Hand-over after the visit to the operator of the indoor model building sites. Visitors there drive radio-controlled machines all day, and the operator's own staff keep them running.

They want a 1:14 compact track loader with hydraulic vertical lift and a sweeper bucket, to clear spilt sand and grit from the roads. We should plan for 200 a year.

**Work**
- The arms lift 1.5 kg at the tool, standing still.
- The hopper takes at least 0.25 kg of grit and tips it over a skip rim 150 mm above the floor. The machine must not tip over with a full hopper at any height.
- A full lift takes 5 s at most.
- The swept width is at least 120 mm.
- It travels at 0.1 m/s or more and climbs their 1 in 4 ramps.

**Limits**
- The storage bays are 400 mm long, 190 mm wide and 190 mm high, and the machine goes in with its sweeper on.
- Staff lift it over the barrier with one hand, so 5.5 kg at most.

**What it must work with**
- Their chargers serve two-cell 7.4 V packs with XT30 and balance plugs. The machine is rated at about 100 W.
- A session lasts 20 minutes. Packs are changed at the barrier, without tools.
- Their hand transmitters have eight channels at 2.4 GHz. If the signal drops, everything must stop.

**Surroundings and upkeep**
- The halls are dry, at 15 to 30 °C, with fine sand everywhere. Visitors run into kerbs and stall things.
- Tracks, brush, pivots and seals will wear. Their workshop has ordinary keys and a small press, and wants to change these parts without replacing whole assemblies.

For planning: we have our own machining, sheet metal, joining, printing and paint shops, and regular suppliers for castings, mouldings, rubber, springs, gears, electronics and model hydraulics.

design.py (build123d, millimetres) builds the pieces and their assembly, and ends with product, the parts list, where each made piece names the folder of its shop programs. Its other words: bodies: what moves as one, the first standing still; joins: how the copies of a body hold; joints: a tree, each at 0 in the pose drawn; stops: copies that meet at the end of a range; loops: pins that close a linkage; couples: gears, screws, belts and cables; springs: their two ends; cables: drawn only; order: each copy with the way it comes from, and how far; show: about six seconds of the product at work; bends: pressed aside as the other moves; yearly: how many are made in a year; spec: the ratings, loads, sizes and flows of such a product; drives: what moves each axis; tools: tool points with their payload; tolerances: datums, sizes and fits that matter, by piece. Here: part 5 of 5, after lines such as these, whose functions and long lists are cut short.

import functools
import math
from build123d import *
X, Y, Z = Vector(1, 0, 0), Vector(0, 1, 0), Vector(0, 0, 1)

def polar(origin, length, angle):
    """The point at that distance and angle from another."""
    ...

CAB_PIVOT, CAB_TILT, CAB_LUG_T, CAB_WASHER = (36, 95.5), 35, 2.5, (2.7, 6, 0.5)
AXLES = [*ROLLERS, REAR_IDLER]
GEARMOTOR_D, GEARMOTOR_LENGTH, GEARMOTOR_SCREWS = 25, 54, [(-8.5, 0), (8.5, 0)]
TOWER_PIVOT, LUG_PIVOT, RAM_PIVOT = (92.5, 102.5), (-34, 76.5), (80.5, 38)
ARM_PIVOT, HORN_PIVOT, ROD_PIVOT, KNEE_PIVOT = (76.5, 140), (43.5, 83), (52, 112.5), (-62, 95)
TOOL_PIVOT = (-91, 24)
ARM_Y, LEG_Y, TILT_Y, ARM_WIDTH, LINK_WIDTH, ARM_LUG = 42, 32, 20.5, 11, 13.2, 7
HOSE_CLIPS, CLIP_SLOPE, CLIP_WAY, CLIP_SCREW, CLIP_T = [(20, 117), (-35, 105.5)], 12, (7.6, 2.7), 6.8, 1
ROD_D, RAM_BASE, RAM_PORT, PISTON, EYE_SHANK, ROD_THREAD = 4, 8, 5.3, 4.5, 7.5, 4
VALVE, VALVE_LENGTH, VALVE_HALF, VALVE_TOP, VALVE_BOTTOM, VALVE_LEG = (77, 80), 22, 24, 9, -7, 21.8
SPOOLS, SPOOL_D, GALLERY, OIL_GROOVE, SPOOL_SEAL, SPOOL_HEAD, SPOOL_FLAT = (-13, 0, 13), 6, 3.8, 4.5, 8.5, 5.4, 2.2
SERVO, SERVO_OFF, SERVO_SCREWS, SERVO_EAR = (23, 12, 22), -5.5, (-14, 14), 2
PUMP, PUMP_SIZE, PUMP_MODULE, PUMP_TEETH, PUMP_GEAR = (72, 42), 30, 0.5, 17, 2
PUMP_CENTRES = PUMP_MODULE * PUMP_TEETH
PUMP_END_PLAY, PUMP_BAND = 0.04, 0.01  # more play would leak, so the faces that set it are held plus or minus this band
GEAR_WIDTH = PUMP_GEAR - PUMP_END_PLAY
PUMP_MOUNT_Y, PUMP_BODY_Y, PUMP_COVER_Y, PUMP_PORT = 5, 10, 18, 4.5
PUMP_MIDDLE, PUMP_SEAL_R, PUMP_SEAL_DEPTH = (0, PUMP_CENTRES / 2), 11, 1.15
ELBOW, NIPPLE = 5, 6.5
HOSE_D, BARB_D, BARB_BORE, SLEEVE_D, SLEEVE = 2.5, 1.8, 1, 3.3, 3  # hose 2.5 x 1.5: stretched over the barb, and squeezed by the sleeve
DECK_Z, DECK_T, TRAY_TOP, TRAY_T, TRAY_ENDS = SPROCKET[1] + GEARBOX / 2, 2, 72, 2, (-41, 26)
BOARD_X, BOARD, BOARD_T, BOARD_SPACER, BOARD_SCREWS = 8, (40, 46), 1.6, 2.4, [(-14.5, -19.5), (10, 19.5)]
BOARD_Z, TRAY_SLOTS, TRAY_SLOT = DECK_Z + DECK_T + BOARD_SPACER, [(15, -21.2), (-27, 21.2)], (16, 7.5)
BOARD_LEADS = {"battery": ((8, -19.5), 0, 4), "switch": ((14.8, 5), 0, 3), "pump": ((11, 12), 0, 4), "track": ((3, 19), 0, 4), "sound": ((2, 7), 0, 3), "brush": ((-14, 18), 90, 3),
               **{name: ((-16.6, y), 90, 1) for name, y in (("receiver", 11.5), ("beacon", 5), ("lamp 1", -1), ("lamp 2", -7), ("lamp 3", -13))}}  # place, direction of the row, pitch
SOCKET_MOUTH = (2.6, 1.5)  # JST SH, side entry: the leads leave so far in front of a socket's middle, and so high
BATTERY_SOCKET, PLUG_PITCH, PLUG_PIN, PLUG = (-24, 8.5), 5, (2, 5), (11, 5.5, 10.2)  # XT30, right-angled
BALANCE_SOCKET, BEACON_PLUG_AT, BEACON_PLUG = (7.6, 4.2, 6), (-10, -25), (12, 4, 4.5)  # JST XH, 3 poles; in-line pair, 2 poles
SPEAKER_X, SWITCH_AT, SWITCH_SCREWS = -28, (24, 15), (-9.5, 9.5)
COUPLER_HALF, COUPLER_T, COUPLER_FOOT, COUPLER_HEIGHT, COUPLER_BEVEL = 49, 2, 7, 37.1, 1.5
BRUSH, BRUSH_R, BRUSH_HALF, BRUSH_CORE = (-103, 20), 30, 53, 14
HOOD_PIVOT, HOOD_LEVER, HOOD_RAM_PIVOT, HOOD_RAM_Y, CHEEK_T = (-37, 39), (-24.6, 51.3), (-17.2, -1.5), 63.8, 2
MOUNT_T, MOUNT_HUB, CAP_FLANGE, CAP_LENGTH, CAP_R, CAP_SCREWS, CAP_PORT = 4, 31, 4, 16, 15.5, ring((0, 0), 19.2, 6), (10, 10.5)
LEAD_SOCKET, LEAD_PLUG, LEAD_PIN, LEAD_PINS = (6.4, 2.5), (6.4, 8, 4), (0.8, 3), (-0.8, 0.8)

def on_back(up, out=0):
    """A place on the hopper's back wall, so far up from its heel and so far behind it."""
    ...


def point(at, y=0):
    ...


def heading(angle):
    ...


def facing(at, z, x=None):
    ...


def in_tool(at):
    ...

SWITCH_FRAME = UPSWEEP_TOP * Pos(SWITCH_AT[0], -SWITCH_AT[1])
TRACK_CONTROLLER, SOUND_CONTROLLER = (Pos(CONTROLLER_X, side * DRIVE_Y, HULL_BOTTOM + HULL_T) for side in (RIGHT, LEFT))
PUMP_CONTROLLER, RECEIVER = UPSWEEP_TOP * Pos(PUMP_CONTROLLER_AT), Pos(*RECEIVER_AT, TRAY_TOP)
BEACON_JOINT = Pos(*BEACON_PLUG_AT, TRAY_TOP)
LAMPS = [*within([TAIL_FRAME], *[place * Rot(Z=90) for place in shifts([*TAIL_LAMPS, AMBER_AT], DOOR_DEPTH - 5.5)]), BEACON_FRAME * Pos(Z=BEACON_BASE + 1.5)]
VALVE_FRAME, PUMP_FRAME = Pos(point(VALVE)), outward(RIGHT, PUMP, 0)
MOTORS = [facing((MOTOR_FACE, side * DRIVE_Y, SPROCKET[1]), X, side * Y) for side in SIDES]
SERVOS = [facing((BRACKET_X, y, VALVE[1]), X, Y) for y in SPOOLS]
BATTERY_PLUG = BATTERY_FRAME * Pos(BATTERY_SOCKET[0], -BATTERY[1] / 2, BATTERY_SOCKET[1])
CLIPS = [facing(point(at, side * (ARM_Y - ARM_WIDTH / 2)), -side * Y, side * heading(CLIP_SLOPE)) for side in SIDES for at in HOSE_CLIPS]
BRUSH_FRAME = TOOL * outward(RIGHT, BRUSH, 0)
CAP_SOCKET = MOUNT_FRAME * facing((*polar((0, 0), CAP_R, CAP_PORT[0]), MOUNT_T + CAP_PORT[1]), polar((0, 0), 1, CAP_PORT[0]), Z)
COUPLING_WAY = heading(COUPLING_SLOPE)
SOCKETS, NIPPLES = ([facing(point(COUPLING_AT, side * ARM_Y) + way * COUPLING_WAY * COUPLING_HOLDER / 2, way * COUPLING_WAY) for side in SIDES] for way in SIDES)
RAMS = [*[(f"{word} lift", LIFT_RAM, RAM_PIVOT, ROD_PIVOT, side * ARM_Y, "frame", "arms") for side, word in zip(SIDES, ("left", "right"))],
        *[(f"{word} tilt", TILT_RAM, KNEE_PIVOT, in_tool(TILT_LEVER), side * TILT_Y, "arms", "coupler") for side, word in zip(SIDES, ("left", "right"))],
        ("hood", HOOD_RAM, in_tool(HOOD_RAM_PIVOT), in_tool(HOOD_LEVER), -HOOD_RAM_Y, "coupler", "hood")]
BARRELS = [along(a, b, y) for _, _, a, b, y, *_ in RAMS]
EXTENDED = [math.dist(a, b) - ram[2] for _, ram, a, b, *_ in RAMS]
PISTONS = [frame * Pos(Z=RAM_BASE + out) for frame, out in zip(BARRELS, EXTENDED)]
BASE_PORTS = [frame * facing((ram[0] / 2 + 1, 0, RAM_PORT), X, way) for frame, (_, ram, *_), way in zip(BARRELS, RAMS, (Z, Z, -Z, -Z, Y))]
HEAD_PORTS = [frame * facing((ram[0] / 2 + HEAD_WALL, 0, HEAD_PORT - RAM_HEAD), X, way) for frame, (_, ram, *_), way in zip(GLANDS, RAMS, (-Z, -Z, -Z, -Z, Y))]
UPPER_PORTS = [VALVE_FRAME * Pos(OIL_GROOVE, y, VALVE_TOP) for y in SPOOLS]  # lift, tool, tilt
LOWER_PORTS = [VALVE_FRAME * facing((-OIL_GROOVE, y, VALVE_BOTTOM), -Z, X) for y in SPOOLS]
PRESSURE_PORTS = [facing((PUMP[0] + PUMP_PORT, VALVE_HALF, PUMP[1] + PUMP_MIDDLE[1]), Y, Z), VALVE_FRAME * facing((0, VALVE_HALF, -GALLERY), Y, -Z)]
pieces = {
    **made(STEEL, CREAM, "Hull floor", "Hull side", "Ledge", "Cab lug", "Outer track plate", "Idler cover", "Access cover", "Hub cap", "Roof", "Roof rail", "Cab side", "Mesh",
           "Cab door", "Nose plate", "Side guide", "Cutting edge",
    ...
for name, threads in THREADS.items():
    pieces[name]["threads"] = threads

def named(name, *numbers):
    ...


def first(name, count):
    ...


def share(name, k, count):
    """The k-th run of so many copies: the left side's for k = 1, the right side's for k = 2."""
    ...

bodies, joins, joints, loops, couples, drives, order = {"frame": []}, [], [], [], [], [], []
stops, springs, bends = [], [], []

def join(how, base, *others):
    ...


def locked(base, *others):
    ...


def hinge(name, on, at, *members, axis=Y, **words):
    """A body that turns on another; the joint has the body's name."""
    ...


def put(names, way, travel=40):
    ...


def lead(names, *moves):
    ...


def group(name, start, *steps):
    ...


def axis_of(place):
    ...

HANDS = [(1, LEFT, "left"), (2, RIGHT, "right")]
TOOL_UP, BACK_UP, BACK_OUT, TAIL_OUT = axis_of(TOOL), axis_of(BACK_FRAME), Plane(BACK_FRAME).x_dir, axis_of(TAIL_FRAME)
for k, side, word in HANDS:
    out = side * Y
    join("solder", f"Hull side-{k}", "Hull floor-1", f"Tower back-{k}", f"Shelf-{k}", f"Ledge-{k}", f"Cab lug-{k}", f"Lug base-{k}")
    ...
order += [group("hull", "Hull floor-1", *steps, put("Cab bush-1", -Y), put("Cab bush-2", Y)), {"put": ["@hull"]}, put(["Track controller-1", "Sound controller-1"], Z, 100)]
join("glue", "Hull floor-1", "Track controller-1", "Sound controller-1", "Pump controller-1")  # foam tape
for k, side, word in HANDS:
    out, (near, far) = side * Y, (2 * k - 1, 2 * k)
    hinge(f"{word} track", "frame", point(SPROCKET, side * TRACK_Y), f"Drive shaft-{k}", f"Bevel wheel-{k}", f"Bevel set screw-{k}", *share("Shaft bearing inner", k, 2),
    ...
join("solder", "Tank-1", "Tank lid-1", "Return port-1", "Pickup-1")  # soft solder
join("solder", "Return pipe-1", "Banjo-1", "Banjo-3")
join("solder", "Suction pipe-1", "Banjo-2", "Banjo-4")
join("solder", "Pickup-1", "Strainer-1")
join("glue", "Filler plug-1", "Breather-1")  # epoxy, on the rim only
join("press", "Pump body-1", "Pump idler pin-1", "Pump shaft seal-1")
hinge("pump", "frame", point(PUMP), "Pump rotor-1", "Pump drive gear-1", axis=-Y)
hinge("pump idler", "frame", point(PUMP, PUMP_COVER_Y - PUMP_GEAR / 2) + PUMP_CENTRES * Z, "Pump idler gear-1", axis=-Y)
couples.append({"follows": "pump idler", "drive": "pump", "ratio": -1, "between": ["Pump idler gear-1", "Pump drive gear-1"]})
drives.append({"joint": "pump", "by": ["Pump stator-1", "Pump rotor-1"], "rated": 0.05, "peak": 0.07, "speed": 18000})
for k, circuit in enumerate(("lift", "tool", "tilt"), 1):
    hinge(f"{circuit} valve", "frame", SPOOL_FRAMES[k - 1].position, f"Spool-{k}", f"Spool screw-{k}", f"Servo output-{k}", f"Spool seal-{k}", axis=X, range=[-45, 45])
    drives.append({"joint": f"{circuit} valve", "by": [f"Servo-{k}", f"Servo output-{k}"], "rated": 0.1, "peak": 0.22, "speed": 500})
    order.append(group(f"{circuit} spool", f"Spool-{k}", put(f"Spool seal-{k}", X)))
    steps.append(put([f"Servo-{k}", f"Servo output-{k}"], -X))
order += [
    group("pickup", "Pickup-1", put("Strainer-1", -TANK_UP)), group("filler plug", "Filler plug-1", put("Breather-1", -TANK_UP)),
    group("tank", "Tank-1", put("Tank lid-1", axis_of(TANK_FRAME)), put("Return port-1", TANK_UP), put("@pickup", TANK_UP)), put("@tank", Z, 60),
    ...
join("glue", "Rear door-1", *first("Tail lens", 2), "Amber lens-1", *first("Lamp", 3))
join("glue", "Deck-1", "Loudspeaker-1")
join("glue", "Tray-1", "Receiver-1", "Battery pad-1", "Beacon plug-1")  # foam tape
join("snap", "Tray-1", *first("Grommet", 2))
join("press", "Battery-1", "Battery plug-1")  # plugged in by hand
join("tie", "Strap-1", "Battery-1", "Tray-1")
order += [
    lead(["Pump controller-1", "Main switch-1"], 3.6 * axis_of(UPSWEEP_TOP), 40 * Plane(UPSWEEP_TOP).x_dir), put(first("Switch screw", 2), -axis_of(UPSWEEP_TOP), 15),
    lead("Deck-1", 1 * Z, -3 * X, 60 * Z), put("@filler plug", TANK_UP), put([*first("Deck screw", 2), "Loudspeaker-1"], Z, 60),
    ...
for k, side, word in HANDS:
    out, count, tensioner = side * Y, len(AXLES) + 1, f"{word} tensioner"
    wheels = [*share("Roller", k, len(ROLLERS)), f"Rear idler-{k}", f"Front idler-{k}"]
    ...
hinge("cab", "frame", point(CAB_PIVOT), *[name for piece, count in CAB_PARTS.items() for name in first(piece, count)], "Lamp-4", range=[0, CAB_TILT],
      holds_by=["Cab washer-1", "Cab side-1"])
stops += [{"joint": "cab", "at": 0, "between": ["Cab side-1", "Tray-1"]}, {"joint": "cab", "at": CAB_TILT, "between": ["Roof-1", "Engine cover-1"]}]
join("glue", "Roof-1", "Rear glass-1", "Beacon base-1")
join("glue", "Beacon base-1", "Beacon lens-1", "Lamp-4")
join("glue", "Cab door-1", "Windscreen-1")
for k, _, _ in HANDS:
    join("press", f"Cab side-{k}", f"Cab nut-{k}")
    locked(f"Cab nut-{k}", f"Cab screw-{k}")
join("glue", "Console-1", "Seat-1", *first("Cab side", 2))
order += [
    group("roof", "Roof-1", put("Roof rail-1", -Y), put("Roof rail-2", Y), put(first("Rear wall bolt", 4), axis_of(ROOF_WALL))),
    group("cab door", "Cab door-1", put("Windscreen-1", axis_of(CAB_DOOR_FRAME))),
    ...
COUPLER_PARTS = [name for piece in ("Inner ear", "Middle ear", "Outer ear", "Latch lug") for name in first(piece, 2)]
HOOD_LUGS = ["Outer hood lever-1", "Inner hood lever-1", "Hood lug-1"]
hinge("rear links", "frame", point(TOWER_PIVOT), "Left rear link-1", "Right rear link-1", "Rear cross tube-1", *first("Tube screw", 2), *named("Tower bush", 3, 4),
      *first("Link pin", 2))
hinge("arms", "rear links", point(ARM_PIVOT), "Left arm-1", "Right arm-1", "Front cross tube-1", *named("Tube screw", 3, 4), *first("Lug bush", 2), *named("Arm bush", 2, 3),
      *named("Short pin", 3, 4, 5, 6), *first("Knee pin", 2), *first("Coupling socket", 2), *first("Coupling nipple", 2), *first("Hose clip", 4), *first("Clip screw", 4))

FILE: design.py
hinge("coupler", "arms", point(TOOL_PIVOT), "Coupler plate-1", *COUPLER_PARTS, *first("Latch screw", 2), *first("Tilt pin", 2), *named("Long pin", 3, 4, 5), "Hopper-1",
      "Hopper ledge-1", *first("Hopper side", 2), "Left cheek-1", "Right cheek-1", *first("Hood bush", 2), "Ram ear-1", "Cutting edge-1", *first("Side guide", 2))
hinge("hood", "coupler", point(in_tool(HOOD_PIVOT)), "Hood-1", "Hood apron-1", "Left hood side-1", "Right hood side-1", *HOOD_LUGS, *first("Hood pin", 2), "Short pin-7",
      "Mount ring-1", "Motor mount-1", "Motor cap-1", *first("Cap screw", 6), "Lead socket-1", "Lead plug-1", "Brush motor-1", *first("Brush motor screw", 2),
      "Bearing flange-1", *first("Flange screw", 3), *first("Brush bearing outer", 2))
hinge("brush", "hood", point(in_tool(BRUSH)), "Brush shaft-1", "Brush-1", "Brush motor shaft-1", "Brush set screw-1", *first("Brush bearing inner", 2))
drives.append({"joint": "brush", "by": ["Brush motor-1", "Brush motor shaft-1"], "rated": 0.05, "peak": 0.15, "speed": 1800})
for k, side, word in HANDS:
    bushes = named("Eye bush", 4 + 2 * k, 5 + 2 * k)
    hinge(f"{word} control link", "frame", point(LUG_PIVOT, side * ARM_Y), f"Control link-{k}", *bushes)
    loops.append({"between": [f"{word} control link", "arms"], "at": list(point(HORN_PIVOT, side * ARM_Y)), "axis": list(Y)})
    join("press", f"Control link-{k}", *bushes)
    join("press", f"{word.title()} rear link-1", f"Tower bush-{2 + k}")
    join("press", f"{word.title()} arm-1", f"Lug bush-{k}", f"Arm bush-{1 + k}")
    order += [group(f"{word} control link", f"Control link-{k}", put(bushes, side * Y)), put(f"@{word} control link", Z), put(f"Short pin-{k}", side * Y)]

RELIEF_MPA = 3
for k, ((name, (d, stroke, _), base, eye, y, on, pushes), frame, out) in enumerate(zip(RAMS, BARRELS, EXTENDED), 1):
    kind, n, way = name.split()[-1].title(), 1 + (k - 1) % 2, axis_of(frame)
    size, bush_name = ("Lift", k) if kind == "Lift" else ("Small", k - 2), "{} bush-{}".format({"Lift": "Tower", "Tilt": "Knee", "Hood": "Arm"}[kind], n)
    tube_name, gland_name, rod_name, piston_name, seal = f"{kind} barrel-{n}", f"{kind} gland-{n}", f"{kind} rod-{n}", "{} piston-{}".format(*size), "{} piston seal-{}".format(*size)
    gland_seal = "{} gland seal-{}".format(*size)
    hinge(f"{name} barrel", on, point(base, y), tube_name, gland_name, bush_name, f"Rod seal-{k}", gland_seal, *named("Elbow", k, k + len(RAMS)))
    bodies[f"{name} rod"] = [rod_name, piston_name, seal, f"Rod eye-{k}", f"Eye bush-{k}"]
    joints.append({"name": f"{name} cylinder", "type": "slide", "on": f"{name} barrel", "moves": f"{name} rod", "at": list(PISTONS[k - 1].position), "axis": list(way),
                   "range": [-out, stroke - out]})
    loops.append({"between": [f"{name} rod", pushes], "at": list(point(eye, y)), "axis": list(Y)})
    force = RELIEF_MPA * math.pi / 4 * (d ** 2 - ROD_D ** 2 * (kind != "Lift"))  # tilt and hood work by pulling
    drives.append({"joint": f"{name} cylinder", "by": [tube_name, rod_name], "rated": round(0.85 * force), "peak": round(force), "speed": 12})
    join("press", tube_name, bush_name)
    join("press", f"Rod eye-{k}", f"Eye bush-{k}")
    locked(tube_name, *named("Elbow", k, k + len(RAMS)))
    locked(rod_name, piston_name, f"Rod eye-{k}")
    order += [
        group(f"{name} gland", gland_name, put(f"Rod seal-{k}", way), put(gland_seal, -way)),
        group(f"{name} piston", rod_name, put(piston_name, -way), put(seal, -way)),
        group(f"{name} eye", f"Rod eye-{k}", put(f"Eye bush-{k}", Y)),
        group(f"{name} cylinder", tube_name, put(bush_name, Y), put(f"@{name} piston", way, 70), put(f"@{name} gland", way, 70), put(f"@{name} eye", way),
              put(named("Elbow", k, k + len(RAMS)), Plane(frame).x_dir))]

for k, _, word in HANDS:
    locked(f"Hull side-{k}", f"Long pin-{k}", f"Tower pin-{k}")
    locked(f"Inner lug ear-{k}", f"Short pin-{k}")
    locked(f"{word.title()} rear link-1", f"Link pin-{k}")
    locked(f"{word.title()} arm-1", *named("Short pin", 2 + k, 4 + k), f"Knee pin-{k}")
    locked(f"Coupling socket-{k}", f"{word.title()} arm-1")
    locked(f"Coupling nipple-{k}", f"{word.title()} arm-1")
    locked(f"Middle ear-{k}", f"Long pin-{3 + k}")
    locked(f"Inner ear-{k}", f"Tilt pin-{k}")
    locked(f"Outer track plate-{k}", *share("Yoke bolt", k, 3))
    locked(f"Bevel wheel-{k}", f"Bevel set screw-{k}")
for k in range(1, 2 * len(AXLES) + 1):
    locked(f"Axle-{k}", f"Axle screw-{k}", f"Axle bolt-{k}")
for k in range(1, len(SPOOLS) + 1):
    locked(f"Spool-{k}", f"Spool screw-{k}")
locked("Valve block-1", *first("Gallery plug", 2), *named("Elbow", 11, 12, 14), *first("Twin elbow", 4), "Relief body-1")
locked("Relief body-1", "Relief screw-1")  # a sealant that stays soft, so that the pressure can be set
locked("Pump cover-1", "Elbow-13")
locked("Ram ear-1", "Long pin-3")
locked("Inner hood lever-1", "Short pin-7")
locked("Outer hood lever-1", "Hood pin-1")
locked("Hood lug-1", "Hood pin-2")
locked("Brush shaft-1", "Brush set screw-1")
join("solder", "Coupler plate-1", *COUPLER_PARTS)
join("solder", "Left hood side-1", "Mount ring-1")
join("solder", "Hopper-1", "Hopper ledge-1", *first("Hopper side", 2), "Ram ear-1", "Cutting edge-1", *first("Side guide", 2))
join("solder", "Hopper side-1", "Left cheek-1")
join("solder", "Hopper side-2", "Right cheek-1")
join("press", "Left cheek-1", "Hood bush-1")
join("press", "Right cheek-1", "Hood bush-2")
join("solder", "Hood-1", "Left hood side-1", "Right hood side-1")
join("solder", "Hood apron-1", "Left hood side-1", "Right hood side-1", *HOOD_LUGS)
join("press", "Brush shaft-1", "Brush bearing inner-2")
join("press", "Motor mount-1", "Brush bearing outer-1")
join("press", "Lead socket-1", "Lead plug-1")  # plugged in by hand
order += [
    *[step for k, side, word in HANDS for step in (put(f"@{word} lift cylinder", axis_of(BARRELS[0]), 90), put(f"Long pin-{k}", side * Y))],
    group("rear links", "Rear cross tube-1", *[put(name, side * Y) for k, side, word in HANDS for name in (f"{word.title()} rear link-1", f"Tube screw-{k}", f"Tower bush-{2 + k}")]),
    *[group(f"{word} arm", f"{word.title()} arm-1", put([f"Lug bush-{k}", f"Arm bush-{1 + k}"], side * Y), put(f"Coupling socket-{k}", -COUPLING_WAY, 10),
            put(f"Coupling nipple-{k}", COUPLING_WAY, 10), *[put(share(name, k, len(HOSE_CLIPS)), -side * Y, 15) for name in ("Hose clip", "Clip screw")],
            put(f"@{word} tilt cylinder", -side * Y), put(f"Knee pin-{k}", -side * Y)) for k, side, word in HANDS],
    group("arms", "Front cross tube-1", *[put(name, side * Y) for k, side, word in HANDS for name in (f"@{word} arm", f"Tube screw-{2 + k}")]),
    group("linkage", "@rear links", put("@arms", heading(160)), put("Link pin-1", -Y), put("Link pin-2", Y)), put("@linkage", Z, 150),
    *[put([f"Tower pin-{k}", *named("Short pin", 2 + k, 4 + k)], side * Y) for k, side, _ in HANDS],
    group("coupler", "Coupler plate-1", put(COUPLER_PARTS[:-2], BACK_OUT), put(COUPLER_PARTS[-2:], BACK_OUT)), put("@coupler", -X),
    *[put([f"Long pin-{3 + k}", f"Tilt pin-{k}"], side * Y) for k, side, _ in HANDS],
    group("hopper", "Hopper-1", put(["Hopper ledge-1", "Ram ear-1"], BACK_OUT), put(first("Side guide", 2), BACK_OUT), put("Cutting edge-1", -TOOL_UP),
          put("Hopper side-1", -Y), put("Left cheek-1", -Y), put("Hopper side-2", Y), put("Right cheek-1", Y),
          put("Hood bush-1", -Y), put("Hood bush-2", Y)),
    group("left hood side", "Left hood side-1", put("Mount ring-1", Y)),
    group("hood", "Hood-1", put("@left hood side", -Y), put("Hood apron-1", Y, 150), put("Right hood side-1", Y), put(HOOD_LUGS, TOOL_UP)),
    group("brush drive", "Motor mount-1", put(["Brush motor-1", "Brush motor shaft-1"], -Y), put(first("Brush motor screw", 2), Y),
          put(["Brush bearing outer-1", "Brush bearing inner-1"], Y)),
    group("brush shaft", "Brush shaft-1", put(["Brush bearing outer-2", "Brush bearing inner-2"], Y)),
    group("brush hood", "@hood", put("Brush-1", -TOOL_UP, 70), put("@brush shaft", Y, 150), put("Bearing flange-1", Y), put(first("Flange screw", 3), Y),
          put("@brush drive", -Y), put("Motor cap-1", -Y), put(first("Cap screw", 6), -Y), put("Lead socket-1", axis_of(CAP_SOCKET)),
          put("Brush set screw-1", Plane(BRUSH_FRAME).x_dir, 60)),
    group("sweeper", "@hopper", put("@brush hood", TOOL_UP, 70), put("Hood pin-1", -Y), put("Hood pin-2", Y), put("@hood cylinder", BACK_OUT), put(["Long pin-3", "Short pin-7"], -Y)),
    {**lead("@sweeper", 15 * BACK_UP, -60 * X), "turn": {"at": list(point(in_tool(on_back(COUPLER_FOOT + COUPLER_HEIGHT, COUPLER_T)))), "axis": list(Y), "angle": 20}},
    put(first("Latch screw", 2), BACK_UP), put("Lead plug-1", axis_of(CAP_SOCKET), 10)]

# ---------------------------------------------------------------- hoses and leads

HOSE, RED_BLACK = ["black rubber"], ["red plastic", "black plastic"]
SHEATHED, PHASES, SERVO_LEAD = ["black plastic"], ["black plastic", "red plastic", "yellow plastic"], ["brown plastic", "red plastic", "orange plastic"]


def terminal(frame, at, way, across=Y, pitch=0, body="frame"):
    """Where a cable leaves a piece: the body, the place with z outward and x along the row of cores, and their pitch."""
    return body, Plane(frame * facing(at, way, across)), pitch


def nipple(port, y=0, body="frame"):
    return terminal(port, (NIPPLE, y, ELBOW / 2), X, body=body)


def pads(name):
    at, angle, pitch = BOARD_LEADS[name]
    return terminal(Pos(BOARD_X, 0, BOARD_Z), (*at, BOARD_T), Z, polar((0, 0), 1, angle), pitch)


def socket(name):
    (x, y), _, pitch = BOARD_LEADS[name]
    return terminal(Pos(BOARD_X, 0, BOARD_Z), (x - SOCKET_MOUTH[0], y, BOARD_T + SOCKET_MOUTH[1]), -X, Y, pitch)


def beacon_joint(way):
    return terminal(BEACON_JOINT, (way * BEACON_PLUG[0] / 2, 0, BEACON_PLUG[2] / 2), way * X, Y, 1.5)


def route(d, cores, start, end, *ways):
    """Cores side by side between two terminals, through places on the frame, or on the body last named."""
    body, stops = "frame", [(start[0], start[1].origin)]
    for way in ways:
        if isinstance(way, str):
            body = way
        else:
            stops.append((body, Vector(way)))
    stops.append((end[0], end[1].origin))
    legs = [(b[1] - a[1]).normalized() for a, b in zip(stops, stops[1:])]
    headings = [start[1].z_dir, *[(a + b).normalized() for a, b in zip(legs, legs[1:])], -end[1].z_dir]
    across = [start[1].x_dir]
    for before, after in zip(headings, headings[1:-1]):
        across.append(across[-1] - (before + after) * (across[-1].dot(after) / (1 + before.dot(after))))
    spreads = [across[0] * (start[2] or d), *[a * d for a in across[1:]], end[1].x_dir * math.copysign(end[2] or d, across[-1].dot(end[1].x_dir))]
    return [{"d": d, "finish": finish, "through": [[body, list(at + spread * ((len(cores) - 1) / 2 - k)), list(way)] for (body, at), spread, way in zip(stops, spreads, headings)]}
            for k, finish in enumerate(cores)]


def clipped(k, row, behind=0):
    """Where a hose or lead lies in a clip, or so far behind it; the rows count upward."""
    return (CLIPS[k] * Pos(0, 2.5 * (row - 1), CLIP_WAY[1] / 2)).position + behind * heading(CLIP_SLOPE)


def ram_ports(k):
    return [nipple(ports[k], body=f"{RAMS[k][0]} barrel") for ports in (BASE_PORTS, HEAD_PORTS)]


# Rails: 7.4 V from the 2S battery (26 A), through its XT30 plug, the board's 15 A fuse and two AON6411, whose gates the main switch works: it stops every drive;
#   5 V, 3 A from the track controller's regulator, through its signal leads to the receiver and the servos; 5 V, 0.1 A on the board for its chip and the lamps.
# Track motors, 3 A each: the track controller's two 10 A bridges, on red and black leads.
# Pump motor, 6 A: the 12 A brushless controller, on three phase leads.
# Brush motor, 1.2 A: the board's 2 A fuse and SiS454DN switch with its freewheel diode, on the sheathed two-core lead and its plug at the motor's cap;
#   the board's chip reads a shunt, and cuts a stalled brush out.
# Receiver, eight three-core leads: three valve servos (0.6 A each), two tracks, pump, sound and the board; on loss of signal it centres the valves and stops the motors.
# Loudspeaker, 2 W: the sound controller, behind a 1 A fuse. Beacon and three rear lamps, 8 mA each: the board's ATtiny85, which reads the receiver's bus.
# Cores have thin-wall insulation: 18 AWG from the battery, 20 AWG to pump and track controllers and pump motor, 22 AWG to the track motors,
#   28 AWG at the board's plugs, 26 AWG elsewhere.
cables = [
    # Pump to valves, and valves to the lift cylinders
    *route(HOSE_D, HOSE, nipple(PRESSURE_PORTS[0]), nipple(PRESSURE_PORTS[1])),
    *route(HOSE_D, HOSE, nipple(LOWER_PORTS[0], 2), ram_ports(0)[0], (89.5, -21.5, 71.5), (90, -33, 69.5), (85, -40, 62.5)),
    *route(HOSE_D, HOSE, nipple(LOWER_PORTS[0], -2), ram_ports(1)[0], (93.5, -1, 67.5), (94.5, 20, 67), (89, 33, 67.5), (85, 39.5, 63)),
    *route(HOSE_D, HOSE, nipple(UPPER_PORTS[0], -2), ram_ports(0)[1], (98, -20, 87), (94.5, -32, 77.5), (84.5, -39, 79)),
    *route(HOSE_D, HOSE, nipple(UPPER_PORTS[0], 2), ram_ports(1)[1], (100, -3.5, 87), (98, 18.5, 81.5), (90.5, 32, 77), (84, 38.5, 78.5)),
    # In a bight that the lift draws out, and along the arms' inner faces to the tilt cylinders
    *route(HOSE_D, HOSE, nipple(UPPER_PORTS[2], -2), ram_ports(2)[0], (99, 3.5, 94.5), (94, -19.5, 97.5), (89.5, -27.5, 106), (86, -28.5, 115), "arms", (72.5, -31.5, 136),
           (59, -34.5, 135), (43.5, -34.5, 118.5), clipped(0, 0, 8), clipped(0, 0), clipped(1, 0), clipped(1, 0, -6), (-49, -34, 100), (-62, -23, 104.5)),
    *route(HOSE_D, HOSE, nipple(LOWER_PORTS[2], 2), ram_ports(2)[1], (96, 3.5, 73), (100.5, -13.5, 85), (95.5, -25, 97.5), (91, -30, 105.5), (88, -29.5, 118.5), "arms",
           (73, -31, 139.5), (55, -34.5, 141), (42.5, -34.5, 123.5), clipped(0, 1, 8), clipped(0, 1), clipped(1, 1), clipped(1, 1, -6), (-59, -33.5, 107),
           (-74.5, -29.5, 99.5), "left tilt barrel", (-83, -22, 81)),
    *route(HOSE_D, HOSE, nipple(UPPER_PORTS[2], 2), ram_ports(3)[0], (96.5, 19, 91), (99, 26.5, 94), (96, 31, 100), (87.5, 28.5, 109.5), (84.5, 27, 116), "arms",
           (74, 32, 137), (56.5, 34.5, 135.5), (44, 34.5, 119), clipped(2, 0, 8), clipped(2, 0), clipped(3, 0), clipped(3, 0, -6), (-48.5, 34, 100.5),
           (-61.5, 23.5, 105)),
    *route(HOSE_D, HOSE, nipple(LOWER_PORTS[2], -2), ram_ports(3)[1], (98.5, 20, 75.5), (96.5, 27, 93.5), (92.5, 28.5, 107), (88, 30, 119), "arms", (74.5, 30, 140),
           (55.5, 34.5, 139.5), (44.5, 34.5, 124.5), clipped(2, 1, 8), clipped(2, 1), clipped(3, 1), clipped(3, 1, -6), (-57.5, 34, 107), (-75, 32.5, 100.5),
           "right tilt barrel", (-83, 22, 81)),
    # To the quick couplings, and on to the hood cylinder
    *route(HOSE_D, HOSE, nipple(UPPER_PORTS[1]), terminal(NIPPLES[0], (0, 0, 9), Z, body="arms"), (99, -8.5, 92), (92, -25, 97.5), (86, -31, 108.5), (86, -33.5, 122),
           "arms", (71.5, -33.5, 142.5), (53, -34, 145), (35, -36, 132), (19, -39.5, 127), (0, -42, 122)),
    *route(HOSE_D, HOSE, nipple(LOWER_PORTS[1]), terminal(NIPPLES[1], (0, 0, 9), Z, body="arms"), (91.5, 4.5, 73.5), (93, 13.5, 85), (88.5, 26.5, 95.5), (86.5, 31, 108),
           (85, 33, 121), "arms", (71, 33.5, 142.5), (53, 34, 144.5), (35, 36, 132), (19, 39.5, 127), (0, 42, 122)),
    *route(HOSE_D, HOSE, terminal(SOCKETS[0], (0, 0, 20), Z, body="arms"), ram_ports(4)[1], "arms", (-87.5, -44, 107), (-107, -51, 97.5), "coupler", (-126, -56.5, 76),
           (-122, -52.5, 65), (-103.5, -34.5, 67), (-97.5, -32.5, 57), (-100, -42, 47)),
    *route(HOSE_D, HOSE, terminal(SOCKETS[1], (0, 0, 20), Z, body="arms"), ram_ports(4)[0], "arms", (-85, 40, 103), (-106.5, 35, 84), "coupler", (-110, 15, 64),
           (-106, -17, 59), (-103.5, -41, 48), (-101.5, -47.5, 32.5)),
    # Brush lead, over the cross tube and along the left arm to its plug; and from the socket to the motor
    *route(2, SHEATHED, pads("brush"), terminal(CAP_SOCKET, (0, 0, LEAD_SOCKET[1] + sum(LEAD_PLUG[1:])), Z, body="hood"),
           (7.5, 18, 68.5), (14.5, 19, 67), (27, 26.5, 66), (38, 27.5, 70), (52, 27.5, 77), (68, 27, 90), (79, 16.5, 98), (94, -11, 97), (100.5, -15, 101.5), (102, -15, 112),
           "rear links", (97.5, -18.5, 128.5), (97.5, -36, 138), (90, -50, 140.5), (77, -50, 125.5), "arms", (69.5, -51, 104), (56, -51, 102), (39.5, -49, 115),
           (14.5, -47.5, 126), (-3.5, -37, 124), (-22.5, -34.5, 114), clipped(1, 2), (-51, -35, 108.5), (-68, -35, 113), (-85.5, -32.5, 98.5), (-91.5, -32, 74), "coupler",
           (-97, -29, 51.5), (-104, -29, 45.5), (-112, -32, 47.5), (-117, -38.5, 58.5), (-130.5, -48.5, 67), "hood", (-137, -66.5, 65.5), (-146, -80.5, 55.5), (-155, -86.5, 46.5)),
    *route(0.8, RED_BLACK, terminal(CAP_SOCKET, (0, 0, -3), -Z, X, 1.6, "hood"), terminal(CAP_SOCKET, (0, 0, 7.7 - CAP_R), Z, X, 1.6, "hood")),
    # Supply
    *route(1.6, RED_BLACK, pads("battery"), terminal(BATTERY_PLUG, (PLUG[0] - 3, -PLUG[1] / 2, 0), X, Z, PLUG_PITCH), (14, -21, 73), (4, -20.5, 81)),
    *route(0.8, ["red plastic"] * 2, pads("switch"), terminal(SWITCH_FRAME, (0, 0, 7), Z, Y, 5), (35.5, -22, 66), (67.5, -28.5, 61), (94.5, -21, 52)),
    *route(1.2, RED_BLACK, pads("pump"), terminal(PUMP_CONTROLLER, (0, -8, 5), Z, Y, 2), (27, 16.5, 69), (34.5, 25.5, 68), (59, 26, 68), (74, 31.5, 58.5), (94, 25, 49.5)),
    *route(1.2, RED_BLACK, pads("track"), terminal(TRACK_CONTROLLER, (-20, 0, 4), -X, Y, 2), (0, 24.5, 68.5), (-17.5, 23.5, 61.5), (-29, 24.5, 56.5), (-42, 26.5, 45.5)),
    *route(0.8, RED_BLACK, pads("sound"), terminal(SOUND_CONTROLLER, (-19, 0, 3), -X, Y, 2), (-14.5, -17, 62.5), (-30.5, -31.5, 43)),
    # Motors and loudspeaker
    *route(1.2, PHASES, terminal(PUMP_CONTROLLER, (0, 7, 5), Z, Y, 2), terminal(PUMP_FRAME, (*polar((0, 0), 14, -30), PUMP_MOUNT_Y - 3), polar((0, 0), 1, -30), Z)),
    *route(1, RED_BLACK, terminal(TRACK_CONTROLLER, (-20, 8, 4), -X, Y, 2), terminal(MOTORS[1], (0, 0, -GEARMOTOR_LENGTH), -Z, X, 10), (-41, 23, 34)),
    *route(1, RED_BLACK, terminal(TRACK_CONTROLLER, (-20, -8, 4), -X, Y, 2), terminal(MOTORS[0], (0, 0, -GEARMOTOR_LENGTH), -Z, X, 10)),
    *route(0.8, RED_BLACK, terminal(SOUND_CONTROLLER, (-19, -8, 3), -X, Y, 2), terminal(Pos(SPEAKER_X, 0, DECK_Z + DECK_T), (0, -12, 2.5), -Y, X, 3),
           (-34.5, -29.5, 47)),
    # Signals
    *route(0.8, SERVO_LEAD, terminal(RECEIVER, (15, 0, 11), X), terminal(SERVOS[0], (0, SERVO_OFF - 9, 3 - SERVO[2]), -Z, X), (31.5, 17.5, 81)),
    *route(0.8, SERVO_LEAD, terminal(RECEIVER, (15, 0, 8), X), terminal(SERVOS[1], (0, SERVO_OFF - 9, 3 - SERVO[2]), -Z, X), (25.5, 19, 73.5)),
    *route(0.8, SERVO_LEAD, terminal(RECEIVER, (15, 0, 5), X), terminal(SERVOS[2], (0, SERVO_OFF - 9, 3 - SERVO[2]), -Z, X), (27.5, 25.5, 74)),
    *route(0.8, SERVO_LEAD, terminal(RECEIVER, (15, 0, 2), X), terminal(PUMP_CONTROLLER, (0, 0, 5), Z), (65.5, 27.5, 67), (84, 28, 49.5)),
    *route(0.7, SERVO_LEAD, socket("receiver"), terminal(RECEIVER, (-15, 0, 5.5), -X), (-18.5, 15.5, 65), (-23, 20.5, 70.5)),
    *route(0.8, SERVO_LEAD, terminal(RECEIVER, (-15, 0, 8), -X), terminal(TRACK_CONTROLLER, (-20, 4, 6.5), -X), (-38, 22, 24.5)),
    *route(0.8, SERVO_LEAD, terminal(RECEIVER, (-15, 0, 10), -X), terminal(TRACK_CONTROLLER, (-20, -4, 6.5), -X), (-24.5, 20.5, 77.5), (-37.5, 17.5, 33)),
    *route(0.8, SERVO_LEAD, terminal(RECEIVER, (-15, 0, 12.5), -X), terminal(SOUND_CONTROLLER, (-19, 8, 3), -X), (-25.5, 23.5, 79), (-37.5, 14, 53)),
    # Lamps
    *route(0.7, RED_BLACK, socket("beacon"), beacon_joint(1), (-16, 2, 66), (-12, -5.5, 68), (3.5, -13.5, 67), (10, -20.5, 68.5), (10, -22.5, 73.5), (4.5, -24, 75)),
    *route(0.7, RED_BLACK, beacon_joint(-1), terminal(LAMPS[3], (0, 0, -4), -Z, X, 2.5, "cab"), (-21, -25, 79), (-14, -24.5, 84), (10, -25.5, 85), (26, -26, 86.5),
           "cab", (32, -25.5, 99), (38, -25.5, 110), (41, -23, 128), (34, -22, 144), (5, -21, 145), (-7.5, -20.5, 146)),
    *route(0.7, RED_BLACK, socket("lamp 1"), terminal(LAMPS[0], (0, 0, -3), -Y, X, 2.5), (-15.5, -7, 66), (-10.5, -12, 67.5), (11, -13.5, 68.5), (32, -23, 65.5), (55, -25.5, 59),
           (93.5, -26.5, 62), (100.5, -22, 51), (104, -15.5, 59.5), (103.5, -20, 76)),
    *route(0.7, RED_BLACK, socket("lamp 2"), terminal(LAMPS[1], (0, 0, -3), Y, X, 2.5), (-16.5, -4, 65), (-11.5, 2.5, 67.5), (11, 6, 69), (36.5, 23.5, 65.5), (56.5, 28.5, 68),
           (98, 28.5, 66.5), (101.5, 24, 52.5), (105, 16.5, 59.5), (103, 20.5, 76)),
    *route(0.7, RED_BLACK, socket("lamp 3"), terminal(LAMPS[2], (0, 0, -3), Y, X, 2.5), (-16.5, -17, 65.5), (-10.5, -22.5, 65.5), (14, -23, 68), (41, -25, 58),
           (59.5, -27, 60), (91.5, -17.5, 61.5), (99.5, -10, 51), (104, -4, 59.5), (102.5, -9, 77.5)),
]

# The pump's end play: the gears are ground to width, and the chamber's floor is cut in one set-up with the face for the cover
JOINT_FACE, ON_GEAR, ON_JOINT = PUMP_COVER_Y - PUMP_BODY_Y, (3, 0), (PUMP_SEAL_R, -PUMP_MIDDLE[1])
tolerances = {
    "Pump body": {"general": "ISO 2768-mK", "datums": [[*ON_JOINT, JOINT_FACE], [0, 0, JOINT_FACE / 2], [0, -PUMP_CENTRES, JOINT_FACE / 2]],
                  "features": [{"at": at, "place": PUMP_BAND} for at in ([*ON_JOINT, JOINT_FACE], [*ON_GEAR, JOINT_FACE - PUMP_GEAR])]},
    **{f"Pump {name} gear": {"general": "ISO 2768-mK", "datums": [[*ON_GEAR, 0], [0, 0, GEAR_WIDTH / 2]], "features": [{"at": [*ON_GEAR, GEAR_WIDTH], "place": PUMP_BAND}]}
       for name in ("drive", "idler")},
}

product = {
    "name": "RC compact track loader 1:14 with sweeper",
    "yearly": 200,
    "pieces": pieces,
    "bodies": bodies,
    "joins": joins,
    "joints": joints,
    "loops": loops,
    "couples": couples,
    "stops": stops,
    "springs": springs,
    "bends": bends,
    "drives": drives,
    "tolerances": tolerances,
    "tools": [{"on": "Hopper-1", "at": list(point(in_tool((-55, 5)))), "payload_kg": 1.5}],  # what the arms lift; it tips at 1.8 kg, and a full hopper holds about 0.3 kg
    "cables": cables,
    "order": order,
    "show": [{"move": {"lift valve": -45, "left lift cylinder": -0.68, "pump": 180}, "seconds": 0.2},
             {"move": {"lift valve": 0}, "seconds": 0.1},
             {"move": {"brush": -1080, "left track": -450, "right track": -450}, "seconds": 1.3, "steady": True},
             {"move": {"lift valve": 45}, "seconds": 0.1},
             {"move": {"left lift cylinder": 37, "pump": 900, "left track": -270, "right track": -630}, "seconds": 1.5},
             {"move": {"lift valve": 0, "tilt valve": -45, "tool valve": -45}, "seconds": 0.1},
             {"move": {"left tilt cylinder": 26.3, "hood cylinder": -10.5, "pump": 1620}, "seconds": 1},
             {"move": {"tilt valve": 45, "tool valve": 45}, "seconds": 0.2},
             {"move": {"left tilt cylinder": 0, "hood cylinder": 0, "pump": 2340}, "seconds": 1},
             {"move": {"lift valve": -45, "tilt valve": 0, "tool valve": 0}, "seconds": 0.1},
             {"move": {"left lift cylinder": 0, "pump": 3060}, "seconds": 1.2},
             {"move": {"lift valve": 0}, "seconds": 0.1},
             {"move": {"cab": CAB_TILT}, "seconds": 0.6},
             {"move": {"cab": 0}, "seconds": 0.6}],
    "spec": {"grams": 4000, "volts": 7.4, "watts": 100,
             "flows": [{"of": "oil", "bar": 10 * RELIEF_MPA, "in": [VALVE[0], VALVE_HALF - 4, VALVE[1] - GALLERY], "out": list(port), "open": {valve: way * 45}, "shut": {valve: 0},
                        "bore": 0.6} for valve, y in zip(("lift valve", "tool valve", "tilt valve"), SPOOLS)
                       for way, port in ((1, point(VALVE, y) + Vector(-OIL_GROOVE, 0, VALVE_BOTTOM + 3)), (-1, point(VALVE, y) + Vector(OIL_GROOVE, 0, VALVE_TOP - 3)))]},
}
